## Background
Children who cannot walk unaided practise walking in rehabilitation centres, where two therapists move their legs by hand and tire within minutes. The centres need a robotic gait trainer for children: a wheeled walker that carries the child and moves both legs, used on its own low treadmill. We are a small maker of rehabilitation aids and expect to build 40 sets a year.

## Goals
- Fit children from 1.15 to 1.45 m tall, in their own shoes, weighing up to 40 kg.
- Move each hip from 15° back to 40° forward and each knee from straight to 70°, at belt speeds up to 0.4 m/s.
- Let the child get in from behind, and let a therapist reach trunk and legs from either side.
- Hold the child's full weight if the legs give way or the power fails.
- Change over from one child to the next without tools.
- Take the arm supports that centres already own, which have a 20 mm square cross bar.
- Run the walker for 1.5 hours on a charge at 150 W.

## Constraints
- The walker rolls through a 900 mm doorway. On the treadmill, the set takes at most 1.7 x 0.95 m of floor.
- The treadmill's walking surface is at most 70 mm high.
- The set weighs at most 85 kg, in two units.
- One stop button cuts the power of legs and belt by wire, without software.
- No fault may drive a knee past straight.
- 24 V throughout; indoor use, wiped down daily.
- A middle-priced product: cost matters, after safety.
- There is no budget for moulds or press tools, and a small workshop team does all the assembly.

# The design

## What a child of 1.15 to 1.45 m asks for
Thigh length is about 0.245 of height, so 280 to 355 mm. Knee to floor is about 0.285 of height; with shoe and footplate that makes 360 to 446 mm. I give the thigh 215 to 355 mm and the shank 350 to 470 mm, both in 10 mm steps. The leg then reaches 565 to 825 mm, and a 280 mm lift carries the hips from 562 to 842 mm over the belt.

The load cases are:
- 400 N on the seat, when the legs give way.
- 400 N on one footplate, in stance.
- Each drive stalled against its stop at 43 N m.

## Open behind, reachable from both sides

| Choice | Option | What decides |
|---|---|---|
| Frame | **One front column, curved base** | Rear and sides stay open; the column must carry a cantilever |
| | Two side columns | They stand outside hip drives that reach 337 mm from the middle, where the therapist kneels |
| | Overhead frame with sling | It must clear a 1.45 m child on the deck; this walker tops out near 1.21 m |
| Weight | **Saddle on an arm between the legs** | Holds the pelvis; costs 43 mm between the thighs |
| | Hanging harness | Needs the overhead frame |
| Joints | **Motor and strain wave gear on the joint axis** | 124 mm long, 97 mm across |
| | Screw actuator on a 60 mm arm | 225°/s means 236 mm/s; 85 mm of stroke plus 163 mm of body is 248 mm closed, and below a hip drum a 280 mm thigh leaves 231 mm |
| | Direct drive | 22 N m is 44 times this motor's 0.5 N m, so its 10 mm stack would become 440 mm |
| Belt | **Motor inside the front roller** | No transmission to guard |
| | Separate motor | Needs a guarded transmission beside or ahead of the belt |

## A column that carries a cantilever
The child sits about 0.51 m behind the column: 400 x 0.51 = 204 N m. Legs and frame add roughly 100. In the 80 x 40 x 3 column, 300 N m gives 300,000 / 12,500 = 24 MPa at the head's bolt holes.

The column runs in an acetal guide at the socket's top and on three acetal sliders at its own foot. At full height the guide and the lowest slider bear about 0.14 m apart, so each of these two takes 300 / 0.14 = 2.1 kN. With friction of 0.12 that costs 0.5 kN. Child and walker together weigh at most (40 + 36) x 9.81 = 746 N, so the lift needs about 1.25 kN of its 1.5 kN. Guide and sliders are milled to each welded socket.

Each 48 x 3 bow tube takes half the weight at 0.29 m: 108 N m, or 24 MPa, plus about 17 MPa of twist; welded 6061 yields at about 105. An 8 mm doubler leads this into the socket's corners.

The saddle's actuator pushes on a 120 mm lever. With the saddle right down it needs most: 400 x 0.29 / 0.118 = 983 N of 1,500. The 30 x 20 seat hanger then takes 400 x 0.32 = 128 N m at its weld, or 43 MPa. Both actuators have self-locking screws, so a power cut leaves the child where they are.

## Hips and knees share one drive
- **Need, knee:** with the shank level, 4.4 kg of machine and child x 0.25 m x 9.81 = 11 N m. In stance with the knee bent 16°, the line from hip to sole passes 56 mm behind it: 400 x 0.056 = 22 N m.
- **Need, hip:** with the longest leg straight at 25°, some 11 kg at 0.4 m: 11 x 9.81 x 0.4 x sin 25° = 18 N m. At 40° with the knee bent 30°, thigh and shank ask (7 kg x 0.13 m + 4.4 kg x 0.27 m) x 9.81 = 21 N m.
- **Given:** the 80:1 reducer is rated for 22 N m, with 43 at peak. 3,000 rpm / 80 = 225°/s.
- **Dowels:** three, at 9.5 mm radius, carry the peak: 43 / (3 x 0.0095) = 1.5 kN each.
- **Bearing:** a foot load 92 mm inside the knee's bearing tilts it with 37 N m. One crossed roller bearing, 40 x 65 x 10, takes that: 400 + 2 x 37 / 0.052 = 1.8 kN of its 10.6.

So neither joint has much to spare in these poses, and quick swings draw on the peak. Mean torque and motor heat over a stride have yet to be worked out. The drives need no brakes, because the saddle holds the child.

## A knee that cannot pass straight
A 12 mm aluminium block on two dowels runs in a slot in each link's hub. The knee meets a polyurethane buffer 4° before straight, and metal at straight. A stalled drive puts at most 43 / 0.030 = 1.4 kN on the block. This force passes 7 mm beside the middle of the two 6 mm dowels, so the harder pressed one takes about 37 MPa of shear. No software is involved. A clear cover keeps fingers out of the slot.

## Legs that stand on one side of the child
The foot lies 76 mm inside the shank bar's middle. On the 30 x 10 bar, less index hole and slot, 400 x 76 / 273 = 111 MPa. The foot's 45 mm forward offset adds 17 and direct load 2, so 130 MPa. That is under half of 6061's yield, but this bar decides whether the leg stands, so it is 7075-T6. Every step repeats this load, and the holes raise it locally: the bar's fatigue life must be worked out before release. A 20 mm backer stiffens each hip plate.

## A deck only 61 mm high
The belt's return run passes under the cross tubes, 7 mm off the floor. A foot midway between deck feet 660 mm apart gives 400 x 0.66 / 4 = 66 N m, or 56 MPa in a 25 x 25 x 2 steel tube. On waxed laminate a 400 N stance drags about 60 N; the roller pulls 3 / 0.026 = 115 N. The walker's castors stand beside the belt, between raised walls.

## Forty sets and no moulds

| Pieces | Material | Process |
|---|---|---|
| Base, upper frame, seat arm | 6061-T6 | Sawn and bent tube, laser-cut plate, TIG welded |
| Deck frame, hood | S235 steel | Laser cut, sawn, folded, welded |
| Leg plates and links; shank bar | 6061-T6; 7075-T6 | Laser cut, then drilled and reamed |
| Sleeves, clamps, slides, castor sockets | 6061-T6 | Milled |
| Drive housings; output flange | 6061-T6; 7075-T6 | Turned |
| Column guide, sliders | Acetal | Milled |
| Cuffs, pad shells, footplates, box | 5052-H32 | Laser cut, rolled or folded |
| Covers, drive shells, heel cups | PA12 | Sintered from powder |
| Strap fittings, trunk plates | Stainless 304 | Laser cut |
| Deck board; facing | Plywood; phenolic laminate | Routed |
| Liners, straps | Foam, webbing | Laser cut |

The legs' plates and links serve left and right by being turned over, so the holes for the drives are countersunk on both faces. Bought in: motors, reducers, bearings, actuators, central-locking castors, rollers, belt, saddle, battery, buckles and index plungers.

## One button, two circuits, and the cables
The stop button has two contacts. Each opens its own contactor in the legs' supply and its own coil of the treadmill relay, through a wired lead to the deck. Three 8 mm cables climb the column with slack for the lift, one to the button and one to each hip. A 5 mm jumper loops on to each knee. Different circuits have differently coded plugs, except that the two legs share one coding, since their drives answer by address.

## Building and servicing it
Weld and coat the frames. Fit rollers, board, belt and ramp to the deck. Fit castors and the equipment box to the base, then lower in the column and bolt on the upper frame, seat and actuators. Drives are built on the bench, joined into legs, and clamped to the rails. Each leg's rear clamp lever goes on first and the front one after the chest strap, whose fitting comes in across its place. A leg comes off toward the rear: take the pelvic belt's clamps off the rail, then undo two clamp levers and the hip's plug. The belt is tensioned by key through two slots in the ramp.

## Check against the brief
Each change that this list calls for must be made before release. The model doesn't have them yet: its equipment box is still at 0.49 m, and it lacks the angled plugs and the loose ramp.
- **Child's size:** met by proportions, legs 565 to 825 mm. **Own shoes:** the heel cup takes 92 mm of width, to be compared with the largest children's shoes. **40 kg:** met for single loads by the sums above, as long as the saddle takes part of the weight when a standing knee bends beyond 16°; the shank bar's fatigue life isn't shown.
- **Joint range:** hip met, -20 to 40°. Knee bend met, 90°, and straight met on paper. A buffer of 95 Shore A, as at the other stops, would miss straight by about 2°, because the drive's full 43 N m presses it only about half way. The buffer must yield its whole 4° to 17 N m, since the rated 22 must also hold up the shank at 25° (11 x sin 25° = 5). So the one at straight is of 70 Shore A, and 12 mm wide instead of 14 to leave it room to bulge. Squeezed by 4° of its 15°, it bears about 2.4 MPa: 2.4 x 12 x 10 x 0.039 = 11 N m. How hard the knee then meets metal is to be tested. With the knee straight, the controller must keep the hip under 25°, or the longest leg reaches the equipment box. Software alone can't guard a child's toes, so their safety is missed: the box must move 0.25 m forward. The hip's stop is at 40°, since one at 50° would let the leg reach 0.81 x sin 55° + 0.19 x cos 55° = 0.77 m. Even so, with that stop's rubber fully pressed, at 45°, the longest leg in a 235 mm shoe reaches 0.81 x sin 45° + 0.19 x cos 45° = 0.71 m ahead of the hip, and the box now begins at 0.49 m. Its longer arms, the cables between it and the column, and the walker's balance have to be worked out.
- **0.4 m/s:** the belt meets it, at 0.50 m/s. At 0.4 the knee must bend 52° in early swing while the belt runs 118 mm, or 176°/s on average, which leaves little for acceleration: to be tested.
- **Access:** met from behind. From the sides, the drives stand in front of hips and knees: to be tested with therapists.
- **Weight held without power:** met, the self-locking lift and saddle bear at most 746 and 983 N of 1,500.
- **No tools:** met. Lengths and seat height need none, and each hip width has two clamp levers, since a cap screw beside a single lever would need a key.
- **Arm supports:** met, 22 mm gap.
- **1.5 hours:** met on paper, 288 Wh / 150 W = 1.9 hours.
- **Doorway:** met, 736 mm rolling straight and 845 with castors turned outward.
- **Floor:** about 1.5 x 0.82 m with cable loops, but missed once the box moves forward, at 1.49 + 0.25 = 1.74 m. Angled plugs must bring the loops in from 0.15 to 0.07 m ahead of the box, for 1.66 m: to be checked.
- **Surface:** met, 61 mm. Getting on and off safely is missed. The ramp up to it is steep, at 19°, where a child can fall or the walker run back: a loose ramp of 1 in 12, 61 x 12 = 732 mm long, must lie over it for getting on and off. It is lifted away for training, to stay within 1.7 m, travels strapped to the deck, so that the set stays in two units, and adds to the mass. Its stiffness, its weight and its hold on the deck have to be worked out.
- **Mass:** 66 kg estimated without the loose ramp, to be weighed with it.
- **Wired stop:** met; each stop channel is tested on every set.
- **Knee stop:** metal at straight, without software; to be tested at full speed, as the soft buffer takes up only 11 x 0.07 / 2 = 0.4 J, where one of 95 Shore A would take 3.5 J. At 225°/s the shank brings at least 4.4 x 0.25² x 3.9² / 2 = 2.1 J, so the blow on block and dowels must be calculated first.
- **24 V, no moulds or press tools:** met; the treadmill takes its 24 V from an outside supply.
- **Daily wiping:** to be tested on foam and webbing.
- **Price:** not costed; parts and assembly must be priced before release.

These weak spots stay open:
- The lift falls short at the top if its guides run dry: with friction of 0.2 it needs 0.75 + 2 x 2.1 x 0.2 = 1.6 kN. A greasing interval must be set.
- A leg gives sideways by an estimated 0.25 mm per newton at the foot; whether the feet still clear each other is to be worked out.
- The thickest thighs need the hips set wider than the minimum.
- The belt's low return run needs a hard, flat floor; the centres must be asked whether they have one.

design.py (build123d, millimetres) builds the pieces and their assembly, and ends with product, the parts list, where each made piece names the folder of its shop programs. Its other words: bodies: what moves as one, the first standing still; joins: how the copies of a body hold; joints: a tree, each at 0 in the pose drawn; stops: copies that meet at the end of a range; loops: pins that close a linkage; couples: gears, screws, belts and cables; cables: drawn only; order: each copy with the way it comes from, and how far; show: about six seconds of the product at work; bends: pressed aside as the other moves; carries: the load of its use; yearly: how many are made in a year; spec: the ratings, loads, sizes and flows of such a product; drives: what moves each axis; tools: tool points with their payload; tolerances: datums, sizes and fits that matter, by piece. Part 1 of 5:

FILE: design.py
"""Pediatric robotic gait trainer: a walker with a lift, a tilting seat and two powered legs, on its treadmill.
x runs rearward, y to the child's right, z up."""
import math

from build123d import *


# ---------------------------------------------------------------- treadmill
DECK_FRONT, DECK_REAR, DECK_HALF = -590, 670, 376
DECK_Z, BOARD_T = 58, 12  # top of the running board
FACING_T, FACING_HALF = 0.8, 256  # waxed laminate under the belt
WALL_T, WALL_BOTTOM, WALL_TOP = 2.5, 10, 80
HOOD_REAR, HOOD_TOP, HOOD_T = -510, 120, 1.5
DECK_TUBE, DECK_TUBE_WALL, DECK_TUBES_X = 25, 2, (-400, 60, 520, 655)
DECK_SCREW_Y, DECK_FOOT_Y = 285, 330
BOARD_FRONT, BOARD_REAR = -520, 603
ROLLER_D, ROLLER_HALF, ROLLERS_X = 50, 256, (-500, 590)
ROLLER_RAIL_Y, ROLLER_RAIL_T = 262, 4
AXLE_D, MOTOR_STUB_D, MOTOR_STUB_L, MOTOR_FLATS, MOTOR_LEAD_D = 14, 12, 14, 10, 5  # the motor's lead leaves through its hollow stub
BELT_SLACK, BELT_TAKE_UP, TENSION_Y, TENSION_SCREW_L, IDLER_ENTRY = 8, 20, 274, 90, 22  # the idler's travel takes a belt from 0.7% short to 1.7% long
BELT_HALF, BELT_T = 250, 2
RAMP_LIP, RAMP_BEND, RAMP_END, RAMP_T = ROLLERS_X[1] + 22, 677, 835, 3  # the lip lies flush with the board and under 4 from the belt, too close for a finger
RAMP_KEY_SLOT = (32, 7.5)  # a key reaches each tension screw with the ramp on, and a finger doesn't
CORD_AT, ROLLER_DRIVER_AT, ROLLER_DRIVER_PITCH = (140, 75), (-40, 70), 100  # y, z on the hood's front
RELAY_AT, RELAY_PITCH = (-555, 70), 52  # x, y on the hood's top
BELT_STOP_GLAND = (-550, 90)  # x, z on the far wall
LEAD_CLIP_Y, LEAD_CLIP_DROP = -250, 11  # on the hood's front
ROLLER_Z = DECK_Z + FACING_T - ROLLER_D / 2
BEARER_Z = DECK_Z - BOARD_T

# ---------------------------------------------------------------- base
TRACK, RAIL_FRONT, RAIL_REAR = 330, -385, 462
RAIL_W, RAIL_H, RAIL_WALL, RAIL_Z = 40, 30, 2, 263
BOW_D, BOW_WALL, BOW_R, BOW_FOOT_R, BOW_SLOPE = 48, 3, 268, 145, 32
BOW_X, BOW_Z, BOW_END = -297, 505, 232
DOUBLER_H, DOUBLER_T = 90, 8  # takes each bow's moment to the corners of the socket
SHOE_SCREWS_X = (85, 225)
CASTOR_BLOCK_L, CASTOR_BLOCK_W, CASTOR_BLOCK_H = 54, 52, 50
CASTOR_SPIGOT, CASTOR_BOLTS = 40, (12, 30)
CASTOR_H, WHEEL_D, WHEEL_W, TRAIL = 187, 125, 32, 30
STEM_D, STEM_SCREW_Z, CAM_Z, CAM_HEX = 28, 12, 27, 11  # stem of a central-locking castor
PEDAL_L, PEDAL_TAIL, PEDAL_W, PEDAL_T, PEDAL_R, PEDAL_UP, PEDAL_DOWN = 80, 11, 18, 3, 6, 62, -43
CHEEK_L, CHEEK_SCREWS, STEM_SIDE_SCREW_Z = 44, (14, 26), 41
SWIVELS = {"left": (14, -12), "right": (60, 10)}
PEDAL_HALF = CASTOR_BLOCK_W / 2 + 1 + PEDAL_T
CHEEK_HALF = PEDAL_HALF + PEDAL_T

# ---------------------------------------------------------------- column and upper frame: u rearward and w upward from the column's axis at the rails
MAST_X, MAST_Z, LEAN = -249, 915, 4
SOCKET_L, SOCKET_W, SOCKET_WALL, SOCKET_TOP, SOCKET_BOTTOM = 100, 60, 4, -379, -745
COLUMN_L, COLUMN_W, COLUMN_WALL, COLUMN_TOP, COLUMN_BOTTOM = 80, 40, 3, 30, -685
GUIDE_FLANGE, GUIDE_DEPTH, GUIDE_PLAY = 5, 34, 0.3  # guide and sliders are greased, and milled to this play on the measured tubes of each welded base
GUIDE_FIT = 0.05  # fore and aft in the measured socket, whose wall takes the column's thrust: the screws only keep the guide in
GUIDE_PLATE, GUIDE_EARS, GUIDE_SCREWS = (46, 31, 3), (10, 14), [(-11, -24), (11, -24)]  # y, and height from the socket's top
SLIDER_H, SLIDERS, SLIDER_FIT, SLIDER_LEAD, SLIDER_SUNK = 36, 3, 0.1, 1.5, 0.8  # stacked on the column's end; the highest still bears in the socket with the lift right down
LIFT_U, LIFT_TOP_W, LIFT_CLOSED, LIFT_STROKE = 80, -60, 465, 280  # hips 562 to 842 over the belt, for legs of 565 to 825
LIFT_FOOT_W = LIFT_TOP_W - LIFT_CLOSED - LIFT_STROKE / 2
PLATE_T, EYE_W, EYE_FORK, CABLE_STRAP_W = 6, 20, 21, -505
HEAD_BOLTS = [(u, w) for u in (-6, 24) for w in (-2, -50)]
HEAD_SCREWS, CAP_SCREW, PIVOT_SCREWS = [(-15, 14), (-25, -68), (65, -30), (118, 4)], (176, 38), [(143, -60), (209, -60)]
HEAD_CREASE, HEAD_RIB, HEAD_VENTS, HEAD_VENT = [(29, 50), (49, 15, 60), (49, -95)], [(30, 22), (37, 9, 30), (39, -3)], [(30, -8), (32, -22)], (18, 2.5)
HEAD_PANEL = [(49, -100), (49, -54), (140, -28), (140, -100)]  # sunk, round the lift's pin
HEAD_HALF, HEAD_SEAM, PIVOT_HALF, SKIN = 37, 128, 46, 2.5
TUBE_D, TUBE_WALL, CROSS_WALL, CROSS_U = 35, 4, 5, 203
UPPER_Y, UPPER_FRONT, UPPER_REAR, COPE_LAND = 240, 58, 726, 8
WELD_VENT_D = 3  # under each cope: it lets the cross tube's air out as the seam is closed
TEE_HALF, TEE_SCREW = 57, (32, 31)
STOP_U, STOP_W, STOP_BOX, STOP_PLATE_T, STOP_SCREWS = 72, -68, 68, 8, [(-27, -20), (27, 20)]
POST_U, POST_Y, POST, POST_TOP, POST_BOTTOM = 378, 118, 20, 130, -125  # the posts end above the sweep of the child's thighs
POST_ARM_T, POST_SCREWS_W = 10, (-78, -113)
FORK_L, FORK_W, FORK_H, FORK_SOCKET, FORK_GAP, FORK_DEPTH, FORK_KNOB_Z = 50, 42, 62, 12, 22, 30, 48
FORK_STUD, FORK_HOLE = 20, (10, 22)  # the knob's stud reaches 6 into the gap
LAP_STRAP_AT = (312, -88)

# ---------------------------------------------------------------- seat: one arm that passes between the child's legs; x, z from its pivot
SEAT_U, SEAT_W, SEAT_LEVER = 256, -305, 120
HANGER_W, HANGER_T, HANGER_KNEE_W = 30, 20, -90
SEAT_AXLE_D, SEAT_BUSH_D = 12, 14
SEAT_POST, SEAT_POST_WALL, SEAT_POST_X, SEAT_POST_BOTTOM, SEAT_POST_TOP = 25, 2, 252, -44, 72
SEAT_POST_PINS, SPRING_PIN = (-30, -2), (6, 35)  # they end inside the levers, since the child's thighs pass here
LEVER_PAD_T, LEVER_PAD_FRONT = 3, 14
SADDLE_TILT, PAN_T, PAN_BACK, PAN_SCREWS = 4, 8, 16, [(x, y) for x in (-16, 16) for y in (-22, 22)]  # level at its working height, 70 under the hips
TILT_PIN, TILT_CLOSED, TILT_STROKE = (184, -64), 205, 42  # drawn in to seat the child, right out to walk: the rod can lift the saddle no higher than its working height

# ---------------------------------------------------------------- equipment box
BOX_FRONT, BOX_REAR, BOX_HALF, BOX_FLOOR, BOX_TOP, BOX_T = -497, -276, 195, 205, 340, 2
BOX_SCREWS_X, BOX_SCREW_Z, TRAY_SCREWS_X = (-470, -303), 223, (-475, -300)
ARM_W, ARM_H, ARM_WALL = 20, 30, 2.5
BOX_SOCKETS = {"left leg": (130, 305), "right leg": (130, 272), "stop": (130, 240), "gauge": (85, 272), "charger": (85, 240)}
BELT_STOP_SOCKET = (160, 300)  # in the rear wall
SWITCH_AT, GROMMETS_REAR = (10, 295), [(60, 300), (90, 300)]
BATTERY, BATTERY_AT, STRAP_T, STRAP_PITCH = (151, 98, 95), (-370, -119), 1.5, 122
CONTROLLER, CONTROLLER_AT, CONTROLLER_HOLES = (130, 110), (-370, 120), (120, 100)
CONTROLLER_PLUGS = {"left leg": (-56, 36), "right leg": (-56, 19), "stop": (-56, 2), "gauge data": (-56, -13), "charger": (-56, -29), "motor rail": (-28, -46), "battery": (2, -48.5),
                    "first coil": (14, -48), "second coil": (23.5, -48), "belt stop": (36, -48), "gauge": (56, -37), "lift": (56, -20), "seat": (56, 14), "computer": (15, 46), "link": (30, 48),
                    "left bus": (-38, 48), "right bus": (-20, 48)}
CONTACTORS_AT, CONTACTOR_PITCH, FUSE_AT, FUSE_PITCH = [(-433, 0), (-385, 0)], 52, (-472, -100), 52
COMPUTER_AT, COMPUTER_PITCH, HANDLE_AT, HANDLE_PITCH = (-440, 105), 110, (-320, 125), 64
GAUGE_AT, GAUGE_PITCH, GAUGE_GROMMET = (-425, 262), 30, (-335, 305)
SLEEVE_D, SLEEVE_L, SLEEVE_AT, SLEEVE_SLOPE, SLEEVE_CLIPS = 22, 215, (-410, 338), 6, (-60, 40)

# ---------------------------------------------------------------- legs: x down the link, y rearward, z outward from the drive's mounting face
HIP_U, HIP_W, HIP_Y = 479, -119, 188
HIP_ANGLE, KNEE_ANGLE = {"left": 35, "right": 36}, {"left": 80, "right": 77}  # flexion, the hip's from plumb
HIP_RANGE, KNEE_RANGE = (-20, 40), (0, 90)  # the controller keeps the hip under 25 while the knee is straight, clear of the box
ANKLE_RANGE = 20  # toes up only: a stop holds the foot square in swing
THIGH, THIGH_TRAVEL, THIGH_OVERLAP, INDEX_STEP = 215, 140, 60, 10  # for children of 1.15 to 1.45 m, in their shoes
ANKLE, SOLE, SHANK_TRAVEL, WIDTH_TRAVEL = 395, 470, 120, 25
LINK_T, LINK_GAP, BAR_W, HUB_R, HUB_COVER_T = 8, 1, 30, 53, 1
STOP_SLOT_R, STOP_BLOCK_R, STOP_BLOCK_HALF, STOP_BLOCK_T = (27, 47), (28, 46.4), 21, 12  # shut in each hub, a block of so many degrees each way runs in a slot of the link
STOP_R, STOP_DOWEL, STOP_DOWEL_HOLE, STOP_DOWEL_ANGLE = 40, (6, 18), 5.98, 13
POCKET_R, BUFFER_W, KNEE_BUFFER_W, BUFFER_T, BUFFER_ANGLE = 31.5, 14, 12, 10, 15  # the buffers have room to bulge
OVERRUN, CUSHION = 1, 4  # degrees from the range's end to a buffer, and from there to the metal shoulder beside it
THIGH_BAR_W, THIGH_BAR_T, PACKER_T = 40, 15, 15  # the packer lets the thigh bar pass inside the knee, where it ends within the smooth hub
SHANK_LINK_W, SHANK_LINK_T = 40, 12
SHANK_BAR_T = 10  # 130 MPa at the index holes with 400 N on one footplate
LINK_SLEEVE_WALL, SLEEVE_PLAY, THIGH_SLEEVE_BACK, SHANK_SLEEVE_BACK, THIGH_SLEEVE_L, SHANK_SLEEVE_L = 12, 0.3, 6, 9, 90, 60
CUFF_SEAT, CUFF_WINDOW_L = THIGH_BAR_T + 0.5, 68  # the thigh cuff is let into its sleeve, right down to the bar
THIGH_SLEEVE_X, SHANK_SLEEVE_X, SHANK_CUFF_X, PLUNGER_X = 105, 210, 155, 80
THIGH_PLUNGER, SHANK_PLUNGER = (22, 9, 25), (10, 6, 34)  # thread length, travel, knob
TRACK_OFF, THIGH_SLOT_W, SHANK_SLOT_W = 6.5, 11, 7.5  # index holes and slot lie either side of a bar's middle
THIGH_CUFF = THIGH_CUFF_R, THIGH_CUFF_LEG, THIGH_CUFF_TAIL, THIGH_CUFF_BACK = 54, 78, 18, 32  # for thighs of 100 to 135; its tail passes the saddle at the narrowest width
SHANK_CUFF = SHANK_CUFF_R, SHANK_CUFF_LEG, SHANK_CUFF_TAIL, SHANK_CUFF_BACK = 51, 66, 30, 15  # for calves of 70 to 100
CUFF_T, CUFF_H, CUFF_LINER_T, CUFF_SLOT, CUFF_BAR, CUFF_BLOCK_T = 6, 60, 4, 5, 6, 15
THIGH_CUFF_SCREWS = [(x, s * (THIGH_BAR_W + LINK_SLEEVE_WALL) / 2) for x in (-18, 18) for s in (-1, 1)]
SHANK_CUFF_SCREWS = [(x, y) for x in (-15, 15) for y in (-12, 3)]
ANKLE_STOP_R, FOOT_T, FOOT_HEEL, FOOT_TOE, FOOT_W, FOOT_UPRIGHT, SOLE_T = 36, 5, 50, 140, 102, (-32, 60), 3  # for shoes of 185 to 235 by up to 92
HEEL_SCREWS, FOOT_STRAP_X, ANKLE_WASHER_T, ANKLE_SHOULDER = [(-30, 0), (110, -28), (110, 28)], 66, 0.8, 12
CLAMP_T, CLAMP_R, CLAMP_PAD, CLAMP_PAD_W, CLAMP_EAR_W, CLAMP_SCREW_W, CLAMP_PITCH = 20, 24, 34, 30, 22, -33, 50
SLIDE_T, SLIDE_W, SLIDE_L, GRIP_D, GRIP_L = 15, 76, 92, 16, 100
TRUNK_W, TRUNK_T, TRUNK_TOP, TRUNK_BOTTOM = 100, 4, 140, -95
BACKER_T, TRUNK_SCREWS, CHEST_BOLT_U = 20, [(u, w) for u in (-22, 22) for w in (-54, 12)], 36
PAD_H, PAD_T, PAD_LINER_T, PADS_W, PAD_SCREWS = 120, 4, 25, (80, -50), [(u, w) for u in (-32, 32) for w in (-26, 26)]
PAD_FLAT, PAD_FRONT_BEND, PAD_REAR_BEND, PAD_TAIL = (-44, 60), (70, 18), (110, 15), 32  # bends: radius, angle; the child gets in between the tails
STRAP_STUD = (6, 20)  # self-clinching, so that each strap's nut is tightened and undone from outside
BELT_U, ANCHOR, ANCHOR_KNOB, ANCHOR_BOLT = 600, (30, 70, 6, 80), (28, -68), 22  # angle: foot, leg, wall, length; the bolt lies this far under the knob
BELT_SWIVEL = 90  # the belt's fittings are set from straight down to straight back
WEB_T, WEB_W, NARROW_WEB_W, HOOK_TAB = 1.5, 38, 25, (60, 25, 3)
FITTING_T, FITTING_SLOT_END, FITTING_BAR, BUCKLE, BUCKLE_LAP = 3, 23, 8, (50, 46, 13), 12
BUCKLE_STRAP_L, PELVIC_BELT_L, CUFF_STRAP_L = 110, 215, 310
BACK_TAIL, LAP_TAIL, PELVIC_TAIL = (320, 110, 1), (145, 115, 2), (265, 165, 3)  # how far a tail hangs, and the length and number of the folds in which the rest lies
CHEST_FRONT, CHEST_BUCKLE_L, CHEST_TAIL_L, CHEST_FOLD = 40, 110, 290, 60  # ahead of their studs, and across the chest
STRAP_PAD_T, PELVIC_PAD, CHEST_PAD = 6, (160, 70, 44), (170, 100, 100)  # length, and width at each end
INSERT_D, INSERT_L = {3: 4, 4: 5}, 4  # heat-set inserts
CLINCH_NUTS = {3: (4.2, 6.3, 1.5), 4: (5.4, 7.9, 2)}  # in sheet: hole, body, height
RIVET_NUTS = {4: (6, 8.7, 4.5), 5: (7, 9.8, 5.5), 6: (9, 11.2, 6.5)}  # in tubes: hole, length, thread

# ---------------------------------------------------------------- joint drive, the same for hips and knees
DRIVE_D, DRIVE_L, CAP_Z, RING_D, HUB_CAP_D = 96, 124, 110, 78, 44
SHELL_SCREW_Z, SOCKET_Z, SOCKET_PAD, HIP_SOCKETS, KNEE_SOCKETS = 10, 70, 54, (-75, 75), (90,)
MOUNT_PCD, MOUNT_PILOT, OUTPUT_PCD, OUTPUT_PILOT, OUTPUT_D = 82, 66, 38, 20, 50
CROSS_BORE, CROSS_D, CROSS_B, CROSS_Z, SEAL_D = 40, 65, 10, 7, 58  # crossed roller bearing 40 x 65 x 10
RATIO, SPLINE_D, SPLINE_B, SPLINE_PCD, SPLINE_PITCH_D = 80, 60, 6.5, 54, 43.18  # strain wave cup set, size 17
CUP_Z, CUP_L, CUP_BOSS, CUP_BOSS_T, CUP_BORE, CUP_PCD, WAVE_HUB = 21, 21.4, 27.2, 3.63, 11, 19, 4.6
DOWEL_D, DOWEL_HOLE, DOWEL_L, DOWELS = 3, 2.98, 16, 3  # through cup, clamp disc and flange: they carry the torque
CORE_D, MOTOR_Z, SHIELD_Z, SHIELD_T, TIE_PCD = 76, 55, 89, 6, 68
STATOR_D, STATOR_BORE, STATOR_Z, STACK, ROTOR_BORE = 60, 43, 68.5, 10, 33  # frameless motor 60 x 10
BALL_BORE, BALL_D, BALL_B, BALLS_Z = 10, 22, 6, (56, 87)  # bearings 6900
STANDOFF, STANDOFF_R, DRIVER_D, PCB_T, LEAD_R, LEAD_HOLE = 10, 33, 80, 1.6, 24, 7
ROD_D, ROD_Z, ROD_L, ROD_BUSH, MAGNET_CUP_L = 3, 18, 81, (4.5, 3), 7
ROD_BUSH_PRESS, ROD_PLAY = 0.08, 0.05  # the bush's bore closes by its oversize as it is pressed in
CATCH_L, CATCH_BARB = 8, 0.9
HOUSING_FACE, FLANGE_END = 5.2, CROSS_Z + CROSS_B - 0.15  # both stop short, so that cover and clamp disc nip the narrowest bearing
SPLINE_Z = CUP_Z + CUP_L
SHAFT_END = BALLS_Z[1] + BALL_B + 1
DRIVER_Z = SHIELD_Z + SHIELD_T + STANDOFF
OUTPUT_Z = -LINK_T - LINK_GAP
KNEE_Z = OUTPUT_Z + PACKER_T + LINK_T  # the knee drive's mounting face, from the hip's
SHANK_BAR_Z = OUTPUT_Z + SHANK_BAR_T  # its outer face

PITCH = {3: 0.5, 4: 0.7, 5: 0.8, 6: 1, 8: 1.25}  # metric coarse threads
CLEAR = {3: 3.4, 4: 4.5, 5: 5.5, 6: 6.6, 8: 9}
UP, DOWN = (Align.CENTER, Align.CENTER, Align.MIN), (Align.CENTER, Align.CENTER, Align.MAX)


# ================================================================ features
def sin(degrees):
    return math.sin(math.radians(degrees))


def cos(degrees):
    return math.cos(math.radians(degrees))


def polar(r, degrees):
    return r * cos(degrees), r * sin(degrees)


def circle_of(pcd, count, start=0):
    return [polar(pcd / 2, start + 360 * k / count) for k in range(count)]


def facing(origin, way, x_dir=None):
    """A place whose z points this way."""
    return Location(Plane(origin, x_dir=x_dir, z_dir=way))


def rounded(corners):
    """A face through corners (x, y) or (x, y, radius)."""
    points, turns = [Vector(*c[:2]) for c in corners], []
    for k, p in enumerate(points):
        r = corners[k][2] if len(corners[k]) > 2 else 0
        a, b = (points[k - 1] - p).normalized(), (points[(k + 1) % len(points)] - p).normalized()
        half = a.get_angle(b) / 2
        reach = r * cos(half) / sin(half)
        turns.append((p + a * reach, p + (a + b).normalized() * (r / sin(half) - r), p + b * reach) if r else (p, None, p))
    edges = []
    for (start, middle, end), (following, _, _) in zip(turns, turns[1:] + turns[:1]):
        if middle is not None:
            edges.append(Edge.make_three_point_arc(start, middle, end))
        if (following - end).length > 1e-6:
            edges.append(Edge.make_line(end, following))
    face = Face(Wire(edges))
    return face if face.normal_at().Z > 0 else -face


def folded(line, t, r=None):
    """The section of a sheet t thick along its middle line; a corner's third number, or r, is its inside radius."""
    points, sides = [Vector(*p[:2]) for p in line], ([], [])
    ways = [(b - a).normalized() for a, b in zip(points, points[1:])]
    for k, p in enumerate(points):
        before, after = ways[max(k - 1, 0)], ways[min(k, len(ways) - 1)]
        mitre, turn = (before + after).normalized(), before.cross(after).Z
        inside = line[k][2] if len(line[k]) > 2 else r or t
        for side, sign in zip(sides, (1, -1)):
            q = p + Vector(-mitre.Y, mitre.X) * (sign * t / 2 / mitre.dot(after))
            side.append((q.X, q.Y, 0 if abs(turn) < 1e-9 else inside + t * (sign * turn < 0)))
    return rounded(sides[0] + sides[1][::-1])


def turned(steps, bore=(), lead=0.4):
    """A half section on the XZ plane from outside and inside steps (diameter, z from, z to), with its outer corners chamfered by lead."""
    inner = [(d / 2, z) for d, *ends in bore for z in ends] or [(0, steps[0][1]), (0, steps[-1][2])]
    ring, points = [Vector(d / 2, z) for d, *ends in steps for z in ends] + [Vector(*p) for p in inner[::-1]], []
    for k, p in enumerate(ring):
        a, b = ring[k - 1] - p, ring[(k + 1) % len(ring)] - p
        broken = p.X > 0 and b.cross(a).Z > 0 and min(a.length, b.length) > 2.2 * lead
        points += [p + a.normalized() * lead, p + b.normalized() * lead] if broken else [p]
    return Plane.XZ * rounded([(p.X, p.Y) for p in points])


def sector(radii, first, last):
    """Part of a ring, between two angles."""
    inner, outer = (Edge.make_three_point_arc(*[polar(r, a) for a in (first, (first + last) / 2, last)]) for r in radii)
    face = Face(Wire([Edge.make_line(inner @ 0, outer @ 0), outer, Edge.make_line(outer @ 1, inner @ 1), inner]))
    return face if face.normal_at().Z > 0 else -face


def blind(d, depth):
    Cylinder(d / 2, depth, align=DOWN, mode=Mode.SUBTRACT)


def tapped(m, depth):
    """A blind thread, drilled three pitches deeper."""
    blind(m, depth)
    blind(m - PITCH[m], depth + 3 * PITCH[m])


def countersunk(m, depth, sunk=0):
    """Clearance hole and seat for an ISO 10642 head, which lies flush or so far under the face."""
    blind(CLEAR[m], depth)
    Cone(m / 2, 1.12 * m + sunk, 0.62 * m + sunk, align=DOWN, mode=Mode.SUBTRACT)


def rivet_nut_hole(m, wall):
    """Through one wall of a tube, with a seat that lets the head lie flush."""
    d = RIVET_NUTS[m][0]
    blind(d, 2 * wall)
    Cone(d / 2, d / 2 + 0.6, 0.6, align=DOWN, mode=Mode.SUBTRACT)


def box_section(w, h, wall, r):
    with BuildSketch() as section:
        RectangleRounded(w, h, r)
        RectangleRounded(w - 2 * wall, h - 2 * wall, r - wall, mode=Mode.SUBTRACT)
    return section.sketch


def make_ring(d, bore, length):
    """Tubes, washers and spacers, standing on z = 0."""
    with BuildPart() as ring:
        Cylinder(d / 2, length, align=UP)
        Hole(bore / 2)
    return ring.part


# ================================================================ treadmill
def make_deck_wall():
    with BuildPart() as wall:
        extrude(rounded([(DECK_FRONT, WALL_BOTTOM, 2), (DECK_REAR, WALL_BOTTOM, 2), (DECK_REAR, WALL_TOP, 2), (HOOD_REAR + 10, WALL_TOP, 5),
                         (HOOD_REAR, HOOD_TOP, 2), (DECK_FRONT, HOOD_TOP, 4)]), WALL_T)
    return wall.part


def make_far_deck_wall():
    with BuildPart() as wall:
        add(make_deck_wall())
        with Locations(BELT_STOP_GLAND):
            Hole(12.2 / 2)
    return wall.part


def make_roller_rail():
    """Both axles drop in from above: the motor's by its flats, the idler's at the front of its take-up slot."""
    front, rear, entry, slot = BOARD_FRONT - 5, DECK_TUBES_X[-1] + 18, ROLLERS_X[1] - IDLER_ENTRY, AXLE_D + 0.5
    with BuildPart() as rail:
        with BuildSketch():
            add(rounded([(front, WALL_BOTTOM, 2), (rear, WALL_BOTTOM, 2), (rear, BEARER_Z, 2), (front, BEARER_Z, 2)]))
            with Locations([(x, BEARER_Z) for x in DECK_TUBES_X]):
                Rectangle(DECK_TUBE + 0.3, 2 * DECK_TUBE, mode=Mode.SUBTRACT)
            with Locations((ROLLERS_X[0], ROLLER_Z - MOTOR_STUB_D / 2 - 0.1)):
                Rectangle(MOTOR_FLATS + 0.4, ROLLER_D / 2, align=(Align.CENTER, Align.MIN), mode=Mode.SUBTRACT)
            with Locations((entry, ROLLER_Z)):
                Rectangle(slot, ROLLER_D / 2, align=(Align.CENTER, Align.MIN), mode=Mode.SUBTRACT)
                with Locations(((IDLER_ENTRY + BELT_TAKE_UP) / 2, 0)):
                    SlotCenterToCenter(IDLER_ENTRY + BELT_TAKE_UP, slot, mode=Mode.SUBTRACT)
        extrude(amount=ROLLER_RAIL_T)
    return rail.part


def make_deck_tube():
    with BuildPart() as tube:
        extrude(Plane.XZ * box_section(DECK_TUBE, DECK_TUBE, DECK_TUBE_WALL, 4), DECK_HALF, both=True)
        with Locations([(0, s * DECK_SCREW_Y, DECK_TUBE / 2) for s in (-1, 1)]):
            rivet_nut_hole(5, DECK_TUBE_WALL)
        with Locations([facing((0, s * DECK_FOOT_Y, -DECK_TUBE / 2), (0, 0, -1)) for s in (-1, 1)]):
            rivet_nut_hole(6, DECK_TUBE_WALL)
        with Locations([facing((0, s * TENSION_Y, ROLLER_Z - BEARER_Z + DECK_TUBE / 2), (1, 0, 0)) for s in (-1, 1)]):  # for the belt's tension screws
            Hole(CLEAR[6] / 2)
    return tube.part


def make_deck_hood():
    front, top, rear = DECK_FRONT + HOOD_T / 2, HOOD_TOP - HOOD_T / 2, HOOD_REAR - HOOD_T / 2
    with BuildPart() as hood:
        extrude(Plane.XZ * folded([(front, WALL_BOTTOM + 2), (front, top), (rear, top), (rear, top - 18)], HOOD_T), DECK_HALF, both=True)
        with Locations(facing((DECK_FRONT, *CORD_AT), (-1, 0, 0))):
            blind(12.2, HOOD_T)
        with Locations([facing((DECK_FRONT, ROLLER_DRIVER_AT[0] + s * ROLLER_DRIVER_PITCH / 2, ROLLER_DRIVER_AT[1]), (-1, 0, 0)) for s in (-1, 1)]):
            blind(CLEAR[4], HOOD_T)
        with Locations(facing((DECK_FRONT, LEAD_CLIP_Y, ROLLER_Z - LEAD_CLIP_DROP), (-1, 0, 0))):
            blind(CLEAR[4], HOOD_T)
        with Locations(pair(RELAY_AT, RELAY_PITCH)):
            Hole(CLEAR[4] / 2)
    return hood.part


BED = (ROLLERS_X[0] + ROLLER_D / 2 + 5, ROLLERS_X[1] - BELT_SLACK - ROLLER_D / 2 - 5)  # the board between the rollers


def make_deck_board():
    edge, bay, (front, rear) = DECK_HALF - 1, ROLLER_RAIL_Y - 2, BED
    half = [(front, bay, 8), (BOARD_FRONT, bay, 2), (BOARD_FRONT, edge, 2), (BOARD_REAR, edge, 2), (BOARD_REAR, bay, 2), (rear, bay, 8)]
    with BuildPart() as board:
        extrude(rounded(half + [(x, -y, r) for x, y, r in half[::-1]]), BOARD_T)
        with Locations([(x, s * DECK_SCREW_Y, BOARD_T) for x in DECK_TUBES_X[:-1] for s in (-1, 1)]):
            countersunk(5, BOARD_T)
    return board.part


def make_deck_facing():
    with BuildPart() as sheet:
        with BuildSketch():
            RectangleRounded(BED[1] - BED[0], 2 * FACING_HALF, 3)
        extrude(amount=FACING_T)
    return sheet.part


def make_ramp_packer():
    """Its ears reach to the board in the castors' tracks, wherever the ramp is set."""
    x, edge, ear, tip = DECK_TUBE / 2, DECK_HALF - 1, ROLLER_RAIL_Y, BOARD_REAR + 1 - DECK_TUBES_X[-1]
    half = [(-x, ear, 8), (tip, ear, 2), (tip, edge, 2), (x, edge, 2)]
    with BuildPart() as packer:
        extrude(rounded(half + [(x, -y, r) for x, y, r in half[::-1]]), BOARD_T - RAMP_T)
        with Locations(pair((0, 0), 2 * DECK_SCREW_Y)):
            Hole(CLEAR[5] / 2)
    return packer.part


def make_ramp():
    top, toe = DECK_Z - RAMP_T / 2, RAMP_T / 2
    slope = Vector(RAMP_END - RAMP_BEND, 0, toe - top).normalized()
    behind_screws = Plane(Vector(RAMP_BEND, 0, top) + slope * ((ROLLER_Z - top) / slope.Z), x_dir=slope, z_dir=(-slope.Z, 0, slope.X))
    with BuildPart() as ramp:
        extrude(Plane.XZ * folded([(RAMP_LIP, top), (RAMP_BEND, top), (RAMP_END, toe)], RAMP_T, 4), DECK_HALF - 1, both=True)
        with BuildSketch(Plane.XY.offset(DECK_Z - RAMP_T)):  # it follows the idler when the belt is tensioned
            with Locations(pair((DECK_TUBES_X[-1] + (BELT_SLACK - BELT_TAKE_UP) / 2, 0), 2 * DECK_SCREW_Y)):
                SlotCenterToCenter(BELT_SLACK + BELT_TAKE_UP, CLEAR[5])
        extrude(amount=RAMP_T, mode=Mode.SUBTRACT)
        with BuildSketch(behind_screws):
            with Locations(pair((0, 0), 2 * TENSION_Y)):
                SlotOverall(*RAMP_KEY_SLOT)
        extrude(amount=RAMP_T, both=True, mode=Mode.SUBTRACT)
    return ramp.part


# ================================================================ base
def make_lower_rail():
    with BuildPart() as rail:
        extrude(Plane.YZ.offset(RAIL_FRONT) * box_section(RAIL_W, RAIL_H, RAIL_WALL, 3), RAIL_REAR - RAIL_FRONT)
        with Locations([(x, 0) for bolt in CASTOR_BOLTS for x in (RAIL_FRONT + bolt, RAIL_REAR - bolt)]):
            with Locations(facing((0, 0, -RAIL_H / 2), (0, 0, -1))):
                blind(CLEAR[6], RAIL_WALL)
        with Locations([facing((x, s * RAIL_W / 2, 0), (0, s, 0)) for x in SHOE_SCREWS_X for s in (-1, 1)]):
            rivet_nut_hole(4, RAIL_WALL)
    return rail.part


BOW_START = TRACK - SOCKET_W / 2 - DOUBLER_T - BOW_R  # straights of the bow tube, from the column to the rail
BOW_FALL = (BOW_Z - RAIL_Z - RAIL_H / 2 - BOW_D / 2 - BOW_FOOT_R * (1 - cos(BOW_SLOPE))) / sin(BOW_SLOPE) - BOW_R
BOW_TAIL = BOW_END - BOW_X - (BOW_R + BOW_FALL) * cos(BOW_SLOPE) - BOW_FOOT_R * sin(BOW_SLOPE)


def make_bow_tube(side):
    out, fall, level = Vector(0, side, 0), Vector(cos(BOW_SLOPE), 0, -sin(BOW_SLOPE)), Vector(1, 0, 0)
    with BuildPart() as tube:
        with BuildLine() as path:
            start = Line((0, 0, 0), out * BOW_START)
            bow = TangentArc(start @ 1, start @ 1 + (out + fall) * BOW_R, tangent=out)
            slope = Line(bow @ 1, bow @ 1 + fall * BOW_FALL)
            foot = TangentArc(slope @ 1, slope @ 1 + (fall + level) * (BOW_FOOT_R * sin(BOW_SLOPE / 2) / cos(BOW_SLOPE / 2)), tangent=fall)
            Line(foot @ 1, foot @ 1 + level * BOW_TAIL)
        with BuildSketch(Plane.XZ):
            Circle(BOW_D / 2)
            Circle(BOW_D / 2 - BOW_WALL, mode=Mode.SUBTRACT)
        sweep(path=path.line)
    return tube.part


def make_rail_shoe():
    axis, half = RAIL_H / 2 + BOW_D / 2, BOW_D / 2 + 4
    with BuildPart() as shoe:
        extrude(Plane.YZ.offset(55) * rounded([(-half, -RAIL_H / 2), (half, -RAIL_H / 2), (half, axis + half, 16), (-half, axis + half, 16)]), 190)
        extrude(Plane.XZ * rounded([(56, -RAIL_H / 2), (244, -RAIL_H / 2), (240, axis + half, 14), (196, axis + half, 20), (160, axis, 40), (70, RAIL_H / 2, 10)]),
                half, both=True, mode=Mode.INTERSECT)
        with BuildSketch(Plane.YZ.offset(BOW_END + 1)):  # room for the tube and its welds
            with Locations((0, axis)):
                Circle(BOW_D / 2 + 0.6)
            with Locations((0, (axis + RAIL_H / 2) / 2)):
                Rectangle(RAIL_W + 0.8, axis - RAIL_H / 2)
        extrude(amount=-200, mode=Mode.SUBTRACT)
        with Locations((150, 0, 0)):
            Box(200, RAIL_W + 0.5, RAIL_H + 0.8, mode=Mode.SUBTRACT)
        with Locations([facing((x, s * half, 0), (0, s, 0)) for x in SHOE_SCREWS_X for s in (-1, 1)]):
            blind(CLEAR[4], 10)
            blind(8.5, 2.4)
    return shoe.part


def make_column_socket():
    with BuildPart() as socket:
        extrude(box_section(SOCKET_L, SOCKET_W, SOCKET_WALL, 6), SOCKET_BOTTOM - SOCKET_TOP)
        with Locations([facing((-SOCKET_L / 2, *at), (-1, 0, 0)) for at in GUIDE_SCREWS]):
            blind(CLEAR[4], SOCKET_WALL)
    return socket.part


def make_bow_doubler():
    with BuildPart() as plate:
        with BuildSketch():
            RectangleRounded(SOCKET_L, DOUBLER_H, 6)
        extrude(amount=DOUBLER_T)
    return plate.part


def make_tray_arm():
    with BuildPart() as arm:
        extrude(Plane.YZ.offset(BOX_FRONT + 5) * box_section(ARM_W, ARM_H, ARM_WALL, 3), BOX_REAR - BOX_FRONT + 10)
        with Locations([(x, 0, ARM_H / 2) for x in TRAY_SCREWS_X]):
            rivet_nut_hole(5, ARM_WALL)
    return arm.part


def make_actuator_lug():
    back = SOCKET_L / 2 - LIFT_U
    with BuildPart() as lug:
        extrude(rounded([(back, -45), (12, -12, 8), (12, 11, 8), (back, 11)]), PLATE_T)
        Hole(6.2 / 2)
    return lug.part


def make_castor_socket():
    """About the stem, with the spigot toward -x."""
    spigot_z = RAIL_Z - DECK_Z - CASTOR_H - 0.2  # its screws seat it on the rail's floor
    end = Plane.YZ.offset(-CASTOR_BLOCK_L / 2)
    spigot_w, spigot_h = RAIL_W - 2 * RAIL_WALL - 0.4, RAIL_H - 2 * RAIL_WALL - 0.4
    with BuildPart() as socket:
        with BuildSketch(end):
            with Locations((0, CASTOR_BLOCK_H / 2)):
                RectangleRounded(CASTOR_BLOCK_W, CASTOR_BLOCK_H, 4)
        extrude(amount=CASTOR_BLOCK_L)
        with BuildSketch(end):
            with Locations((0, spigot_z)):
                RectangleRounded(spigot_w, spigot_h, 3)
        extrude(amount=-CASTOR_SPIGOT)
        chamfer(socket.faces().sort_by(Axis.X)[0].edges(), 1)
        Hole(STEM_D / 2 + 0.05)
        with Locations(facing((0, 0, CAM_Z), (0, 1, 0))):
            Hole(14 / 2)
        with Locations(facing((CASTOR_BLOCK_L / 2, 0, STEM_SCREW_Z), (1, 0, 0))):
            blind(CLEAR[6], CASTOR_BLOCK_L / 2)
        with Locations([facing((0, s * CASTOR_BLOCK_W / 2, STEM_SIDE_SCREW_Z), (0, s, 0)) for s in (-1, 1)]):
            countersunk(4, CASTOR_BLOCK_W / 2)
        with Locations([facing((-CASTOR_BLOCK_L / 2 - x, 0, spigot_z - spigot_h / 2), (0, 0, -1)) for x in CASTOR_BOLTS]):
            tapped(6, 13)
    return socket.part


def make_brake_pedal():
    y = PEDAL_HALF - PEDAL_T / 2
    with BuildPart() as pedal:
        extrude(folded([(-PEDAL_TAIL, -y), (PEDAL_L, -y), (PEDAL_L, y), (-PEDAL_TAIL, y)], PEDAL_T, PEDAL_R), PEDAL_W / 2, both=True)
        with BuildSketch(Plane.XZ):
            RegularPolygon(CAM_HEX / 2 + 0.05, 6, rotation=30, major_radius=False)
        extrude(amount=PEDAL_HALF, both=True, mode=Mode.SUBTRACT)
        with Locations([facing((x, 0, 0), (0, 1, 0)) for x in CHEEK_SCREWS]):
            Hole(4 / 2)
    return pedal.part


def make_pedal_cheek():
    """Doubles the pedal's grip on the hexagon."""
    with BuildPart() as cheek:
        with BuildSketch():
            with Locations((CHEEK_L / 2 - PEDAL_TAIL, 0)):
                RectangleRounded(CHEEK_L, PEDAL_W, 4)
            RegularPolygon(CAM_HEX / 2 + 0.1, 6, rotation=30, major_radius=False, mode=Mode.SUBTRACT)
        extrude(amount=PEDAL_T)
        with Locations([(x, 0) for x in CHEEK_SCREWS]):
            Hole(CLEAR[4] / 2)
    return cheek.part


def make_pedal_shaft():
    with BuildPart() as shaft:
        with BuildSketch(Plane.XZ):
            RegularPolygon(CAM_HEX / 2, 6, rotation=30, major_radius=False)
        extrude(amount=CHEEK_HALF, both=True)
        with Locations([facing((0, s * CHEEK_HALF, 0), (0, s, 0)) for s in (-1, 1)]):
            tapped(6, 13)
    return shaft.part


# ================================================================ column and upper frame
SLIDER_L, SLIDER_W = (size - 2 * (SOCKET_WALL + GUIDE_PLAY) for size in (SOCKET_L, SOCKET_W))
GUIDE_L = SOCKET_L - 2 * (SOCKET_WALL + GUIDE_FIT)
SLIDERS_W = [COLUMN_BOTTOM + (k + 0.5) * SLIDER_H for k in range(SLIDERS)]


def make_column():
    with BuildPart() as column:
        extrude(Plane.XY.offset(COLUMN_BOTTOM) * box_section(COLUMN_L, COLUMN_W, COLUMN_WALL, 4), COLUMN_TOP - COLUMN_BOTTOM)
        with Locations([facing((u, 0, w), (0, 1, 0)) for u, w in HEAD_BOLTS]):  # for the sleeves that take the bolts' squeeze
            Hole(10.1 / 2)
        with Locations([facing((0, s * COLUMN_W / 2, w), (0, s, 0)) for w in SLIDERS_W for s in (-1, 1)]):
            rivet_nut_hole(4, COLUMN_WALL)
    return column.part


def make_column_guide():
    with BuildPart() as guide:
        with BuildSketch():
            RectangleRounded(SOCKET_L, SOCKET_W, 6)
        extrude(amount=GUIDE_FLANGE)
        with BuildSketch():
            RectangleRounded(GUIDE_L, SLIDER_W, 3)
        extrude(amount=-GUIDE_DEPTH)
        chamfer(guide.faces().sort_by(Axis.Z)[0].edges(), 1)
        with BuildSketch():
            RectangleRounded(COLUMN_L + 2 * GUIDE_PLAY, COLUMN_W + 2 * GUIDE_PLAY, 4 + GUIDE_PLAY)
        extrude(amount=GUIDE_DEPTH, both=True, mode=Mode.SUBTRACT)
        with Locations([facing((-SOCKET_L / 2, *at), (-1, 0, 0)) for at in GUIDE_SCREWS]):
            blind(INSERT_D[4], 15)
    return guide.part


def make_guide_plate():
    (width, height, t), (ear_w, ear_h) = GUIDE_PLATE, GUIDE_EARS
    with BuildPart() as plate:
        with BuildSketch():
            with Locations((0, -ear_h - height / 2)):
                RectangleRounded(width, height, 3)
            with Locations([(y, -ear_h) for y, _ in GUIDE_SCREWS]):
                RectangleRounded(ear_w, 2 * ear_h - 1, 4)
        extrude(amount=t)
        with Locations(GUIDE_SCREWS):
            Hole(CLEAR[4] / 2)
    return plate.part


def make_column_slider():
    with BuildPart() as slider:
        with BuildSketch():
            RectangleRounded(SLIDER_L, SLIDER_W, 4)
        extrude(amount=SLIDER_H / 2 - 0.25, both=True)
        chamfer(slider.faces().sort_by(Axis.Z)[-1].edges() + slider.faces().sort_by(Axis.Z)[0].edges(), SLIDER_LEAD)  # leads it back into the socket
        with BuildSketch():
            RectangleRounded(COLUMN_L + 2 * SLIDER_FIT, COLUMN_W + 2 * SLIDER_FIT, 4 + SLIDER_FIT)
        extrude(amount=SLIDER_H, both=True, mode=Mode.SUBTRACT)
        with Locations([facing((0, s * SLIDER_W / 2, 0), (0, s, 0)) for s in (-1, 1)]):
            countersunk(4, SLIDER_W / 2, SLIDER_SUNK)
    return slider.part


def make_head_plate():
    with BuildPart() as plate:
        extrude(rounded([(-38, -80, 6), (216, -80, 6), (216, -30, 10), (231, -12, 20), (231, 20, 20), (180, 54, 20), (140, 54, 20), (60, 32, 30), (-38, 28, 6)]), PLATE_T)
        with Locations((CROSS_U, 0)):
            Hole(TUBE_D / 2 + 0.15)
        with Locations(HEAD_BOLTS):
            Hole(CLEAR[6] / 2)
        with Locations((LIFT_U, LIFT_TOP_W), TILT_PIN):
            Hole(6.2 / 2)
        with Locations(*HEAD_SCREWS, CAP_SCREW, *PIVOT_SCREWS):
            Hole(4 / 2)
    return plate.part


def make_eye_boss():  # carries an actuator's pin right up to its eye
    return make_ring(16, 6.2, (COLUMN_W - EYE_FORK) / 2)


def make_cross_tube():
    with BuildPart() as tube:
        with BuildSketch(Plane.XZ):
            Circle(TUBE_D / 2)
            Circle(TUBE_D / 2 - CROSS_WALL, mode=Mode.SUBTRACT)
        extrude(amount=UPPER_Y - COPE_LAND, both=True)
        with Locations([facing((0, s * UPPER_Y, 0), (1, 0, 0)) for s in (-1, 1)]):  # coped to the rails
            Hole(TUBE_D / 2 + 0.1)
    return tube.part


def make_upper_rail():
    with BuildPart() as rail:
        Cylinder(TUBE_D / 2, UPPER_REAR - UPPER_FRONT, align=UP)
        Hole(TUBE_D / 2 - TUBE_WALL)
        with Locations(facing((TUBE_D / 2, 0, CROSS_U - UPPER_FRONT), (1, 0, 0))):
            blind(WELD_VENT_D, TUBE_D / 2)
    return rail.part


def make_post_arm():
    with BuildPart() as arm:
        extrude(rounded([(CROSS_U - 28, 56, 26), (POST_U - 38, -60, 30), (POST_U + 14, -66, 4), (POST_U + 14, POST_BOTTOM, 4), (POST_U - 38, POST_BOTTOM, 20), (CROSS_U - 28, -18, 24)]), POST_ARM_T)
        with Locations((CROSS_U, 0)):
            Hole(TUBE_D / 2 + 0.15)
        with Locations([(POST_U, w) for w in POST_SCREWS_W]):
            Hole(CLEAR[6] / 2)
        with Locations(LAP_STRAP_AT):
            Hole(6 / 2)
    return arm.part


def make_seat_hanger():
    with BuildPart() as hanger:
        with BuildSketch():
            add(folded([(CROSS_U, 0), (SEAT_U, HANGER_KNEE_W, 60), (SEAT_U, SEAT_W)], HANGER_W))
            with Locations((CROSS_U, 0)):
                Circle(30)
                Circle(TUBE_D / 2 + 0.15, mode=Mode.SUBTRACT)
            with Locations((SEAT_U, SEAT_W)):
                Circle(HANGER_W / 2)
                Circle(SEAT_BUSH_D / 2, mode=Mode.SUBTRACT)
        extrude(amount=HANGER_T)
    return hanger.part


def make_post():
    with BuildPart() as post:
        with Locations((0, 0, POST_BOTTOM)):
            Box(POST, POST, POST_TOP - POST_BOTTOM, align=UP)
        with Locations([facing((0, 0, w), (0, 1, 0)) for w in POST_SCREWS_W]):
            Hole(6 / 2)
        with Locations((0, 0, POST_TOP)):
            tapped(6, 14)
    return post.part


def make_post_fork():
    """Takes the cross bar of an arm support."""
    with BuildPart() as fork:
        with BuildSketch():
            RectangleRounded(FORK_L, FORK_W, 3)
        extrude(amount=FORK_H)
        Box(FORK_L, POST + 0.3, FORK_SOCKET, align=UP, mode=Mode.SUBTRACT)
        with Locations((0, 0, FORK_H)):
            Box(FORK_GAP, FORK_W, FORK_DEPTH, align=DOWN, mode=Mode.SUBTRACT)
        Hole(CLEAR[6] / 2)
        with Locations(facing((-FORK_L / 2, 0, FORK_KNOB_Z), (-1, 0, 0))):
            blind(5, FORK_L / 2)
        with Locations(facing((FORK_HOLE[0], 0, FORK_HOLE[1]), (0, 1, 0))):
            Hole(CLEAR[6] / 2)
    return fork.part


def make_stop_plate():
    half = STOP_BOX / 2
    with BuildPart() as plate:
        extrude(rounded([(-half, -half, 5), (half, -half, 5), (half, 6 - STOP_W, 3), (-6, 6 - STOP_W, 3), (-6, half, 5), (-half, half, 5)]), STOP_PLATE_T)
        with Locations(STOP_SCREWS):
            Hole(CLEAR[4] / 2)
    return plate.part


def screw_bosses(places, outer):
    """Bosses from a cover's face down to the head plate, on a cover built with its face toward +z."""
    plate = COLUMN_W / 2 + PLATE_T
    with Locations([(u, w, outer) for u, w in places]):
        Cylinder(5.5, outer - plate, align=DOWN)
        blind(CLEAR[4], outer)
        blind(8.5, outer - HEAD_HALF + 2)


def make_head_cover():
    def side(inset, rear, bottom):
        return rounded([(-46 + inset, bottom), (rear, bottom + 6), (rear, 75 - inset), (78, 56 - inset, 60), (30, 58 - inset, 12), (18, 49 - inset, 8), (-46 + inset, 38 - inset, 8 - inset)])
    with BuildPart() as cover:
        extrude(Plane.XY.offset(0.1) * side(0, HEAD_SEAM, -92), HEAD_HALF - 0.1)
        chamfer([e for e in cover.faces().sort_by(Axis.Z)[-1].edges() if e.center().X < HEAD_SEAM - 1 and e.center().Y > -85], 2)
        extrude(side(SKIN, HEAD_SEAM + 1, -100), HEAD_HALF - SKIN, mode=Mode.SUBTRACT)
        screw_bosses(HEAD_SCREWS, HEAD_HALF)
        face = Plane.XY.offset(HEAD_HALF)
        extrude(face * folded(HEAD_CREASE, 2), -0.8, mode=Mode.SUBTRACT)
        extrude(face * rounded(HEAD_PANEL), -0.8, mode=Mode.SUBTRACT)
        extrude(face * folded(HEAD_RIB, 2), 1)
        with BuildSketch(face):
            with Locations(HEAD_VENTS):
                SlotOverall(*HEAD_VENT)
            with Locations((LIFT_U, LIFT_TOP_W)):
                Circle(5.5)
        extrude(amount=-SKIN, mode=Mode.SUBTRACT)
    return cover.part


def make_head_cover_right():
    return mirror(make_head_cover(), Plane.XY)


def make_head_cap():
    def side(inset, front, bottom):
        return rounded([(front, bottom), (240 - inset, bottom), (240 - inset, 34 - inset / 2, 40), (196, 77 - inset, 60), (front, 76 - inset)])
    with BuildPart() as cap:
        extrude(side(0, HEAD_SEAM + 0.5, -17), HEAD_HALF, both=True)
        chamfer([e for e in cap.edges() if abs(e.center().Z) > HEAD_HALF - 0.1 and e.center().X > HEAD_SEAM + 2 and e.center().Y > -16], 2)
        extrude(side(SKIN, HEAD_SEAM - 1, -20), HEAD_HALF - SKIN, both=True, mode=Mode.SUBTRACT)
        with Locations([facing((*CAP_SCREW, s * HEAD_HALF), (0, 0, s)) for s in (-1, 1)]):
            Cylinder(5.5, HEAD_HALF - COLUMN_W / 2 - PLATE_T, align=DOWN)
            blind(CLEAR[4], 12)
            blind(8.5, 2)
        with BuildSketch():  # drops over the cross tube
            with Locations((CROSS_U, -20)):
                SlotCenterToCenter(40, TUBE_D + 8, rotation=90)
        extrude(amount=HEAD_HALF, both=True, mode=Mode.SUBTRACT)
    return cap.part


def make_pivot_cover():
    front, rear, bottom, top = HEAD_SEAM + 2, 224, -86, -20
    plate = COLUMN_W / 2 + PLATE_T
    with BuildPart() as cover:
        extrude(Plane.XY.offset(plate + 0.3) * rounded([(front, bottom, 3), (rear, bottom, 3), (rear, top, 3), (front, top, 3)]), PIVOT_HALF - plate - 0.3)
        chamfer(cover.faces().sort_by(Axis.Z)[-1].edges(), 1)
        extrude(rounded([(front + SKIN, bottom + SKIN), (rear - SKIN, bottom + SKIN), (rear - SKIN, top - SKIN), (front + SKIN, top - SKIN)]), PIVOT_HALF - SKIN, mode=Mode.SUBTRACT)
        screw_bosses(PIVOT_SCREWS, PIVOT_HALF)
    return cover.part

def make_tee_cover():
    """One half, along the rail (x), with the cross tube toward +y; the other half is the same piece turned over."""
    with BuildPart() as cover:
        with BuildSketch():
            with BuildLine():
                ThreePointArc((-TEE_HALF, 21), (0, 27), (TEE_HALF, 21))
                Polyline((TEE_HALF, 21), (TEE_HALF, 0), (-TEE_HALF, 0), (-TEE_HALF, 21))
            make_face()
        revolve(axis=Axis.X)
        with Locations(facing((0, 0, 0), (0, 1, 0))):
            Cone(25.5, 21, 66, align=UP)
        with BuildSketch():  # gussets
            Polygon((-TEE_HALF + 2, 0), (TEE_HALF - 2, 0), (TEE_HALF - 2, 22), (19, 62), (-19, 62), (-TEE_HALF + 2, 22), align=None)
        extrude(amount=12)
        split(bisect_by=Plane.XY, keep=Keep.TOP)
        with Locations(facing((0, 0, 0), (1, 0, 0))):
            Hole(TUBE_D / 2 + 0.15)
        with Locations(facing((0, 0, 0), (0, -1, 0))):
            blind(TUBE_D + 0.3, 70)
            blind(TUBE_D + 8, 26)  # room for the weld
        with Locations((*TEE_SCREW, 12)):
            blind(4, 12)
            Cylinder(4, 40, align=UP, mode=Mode.SUBTRACT)
            blind(8, 4)
        with Locations(facing((-TEE_SCREW[0], TEE_SCREW[1], 0), (0, 0, -1))):
            blind(2.7, 10)
    return cover.part


# ================================================================ seat
PAN = Pos(SEAT_POST_X, 0, SEAT_POST_TOP) * Rot(0, -SADDLE_TILT, 0) * Pos(PAN_BACK, 0, 0)  # underside of the seat pan, from the pivot


def lever_outline():
    nose, end = -SEAT_LEVER - 13, SEAT_POST_X + SEAT_POST / 2 - 3
    return rounded([(nose, 11, 11), (nose, -11, 11), (0, -36, 60), (end, SEAT_POST_BOTTOM + 4, 4), (end, 10, 4), (0, 32, 60)])


def make_seat_lever():
    with BuildPart() as lever:
        extrude(lever_outline(), PLATE_T)
        Hole(SEAT_AXLE_D / 2 + 0.05)
        with Locations((-SEAT_LEVER, 0)):
            Hole(6.2 / 2)
        with Locations([(SEAT_POST_X, z) for z in SEAT_POST_PINS]):
            Hole(SPRING_PIN[0] / 2)
    return lever.part


def make_lever_pad():
    """Cloth-faced foam on the part of a lever that lies between the child's legs."""
    with BuildPart() as pad:
        extrude(lever_outline(), LEVER_PAD_T)
        split(bisect_by=Plane.YZ.offset(LEVER_PAD_FRONT))
        with Locations([(SEAT_POST_X, z) for z in SEAT_POST_PINS]):  # the pins stay in sight
            Hole(SPRING_PIN[0] / 2 + 1)
    return pad.part


def make_seat_post():
    with BuildPart() as post:
        extrude(Plane.XY.offset(SEAT_POST_BOTTOM) * box_section(SEAT_POST, SEAT_POST, SEAT_POST_WALL, 3), SEAT_POST_TOP - SEAT_POST_BOTTOM + SEAT_POST)
        split(bisect_by=Plane(Pos(-SEAT_POST_X, 0, 0) * PAN), keep=Keep.BOTTOM)
        with Locations([facing((0, 0, z), (0, 1, 0)) for z in SEAT_POST_PINS]):
            Hole(SPRING_PIN[0] / 2)
    return post.part


def make_seat_pan():
    half = [(-118, 16, 6), (-70, 18, 40), (-28, 32, 20), (28, 32, 12)]
    with BuildPart() as pan:
        extrude(rounded(half + [(x, -y, r) for x, y, r in half[::-1]]), PAN_T)
        with Locations(PAN_SCREWS):
            Hole(CLEAR[5] / 2)
    return pan.part


SEAT_AXLE_HALF = SEAT_POST / 2 + PLATE_T
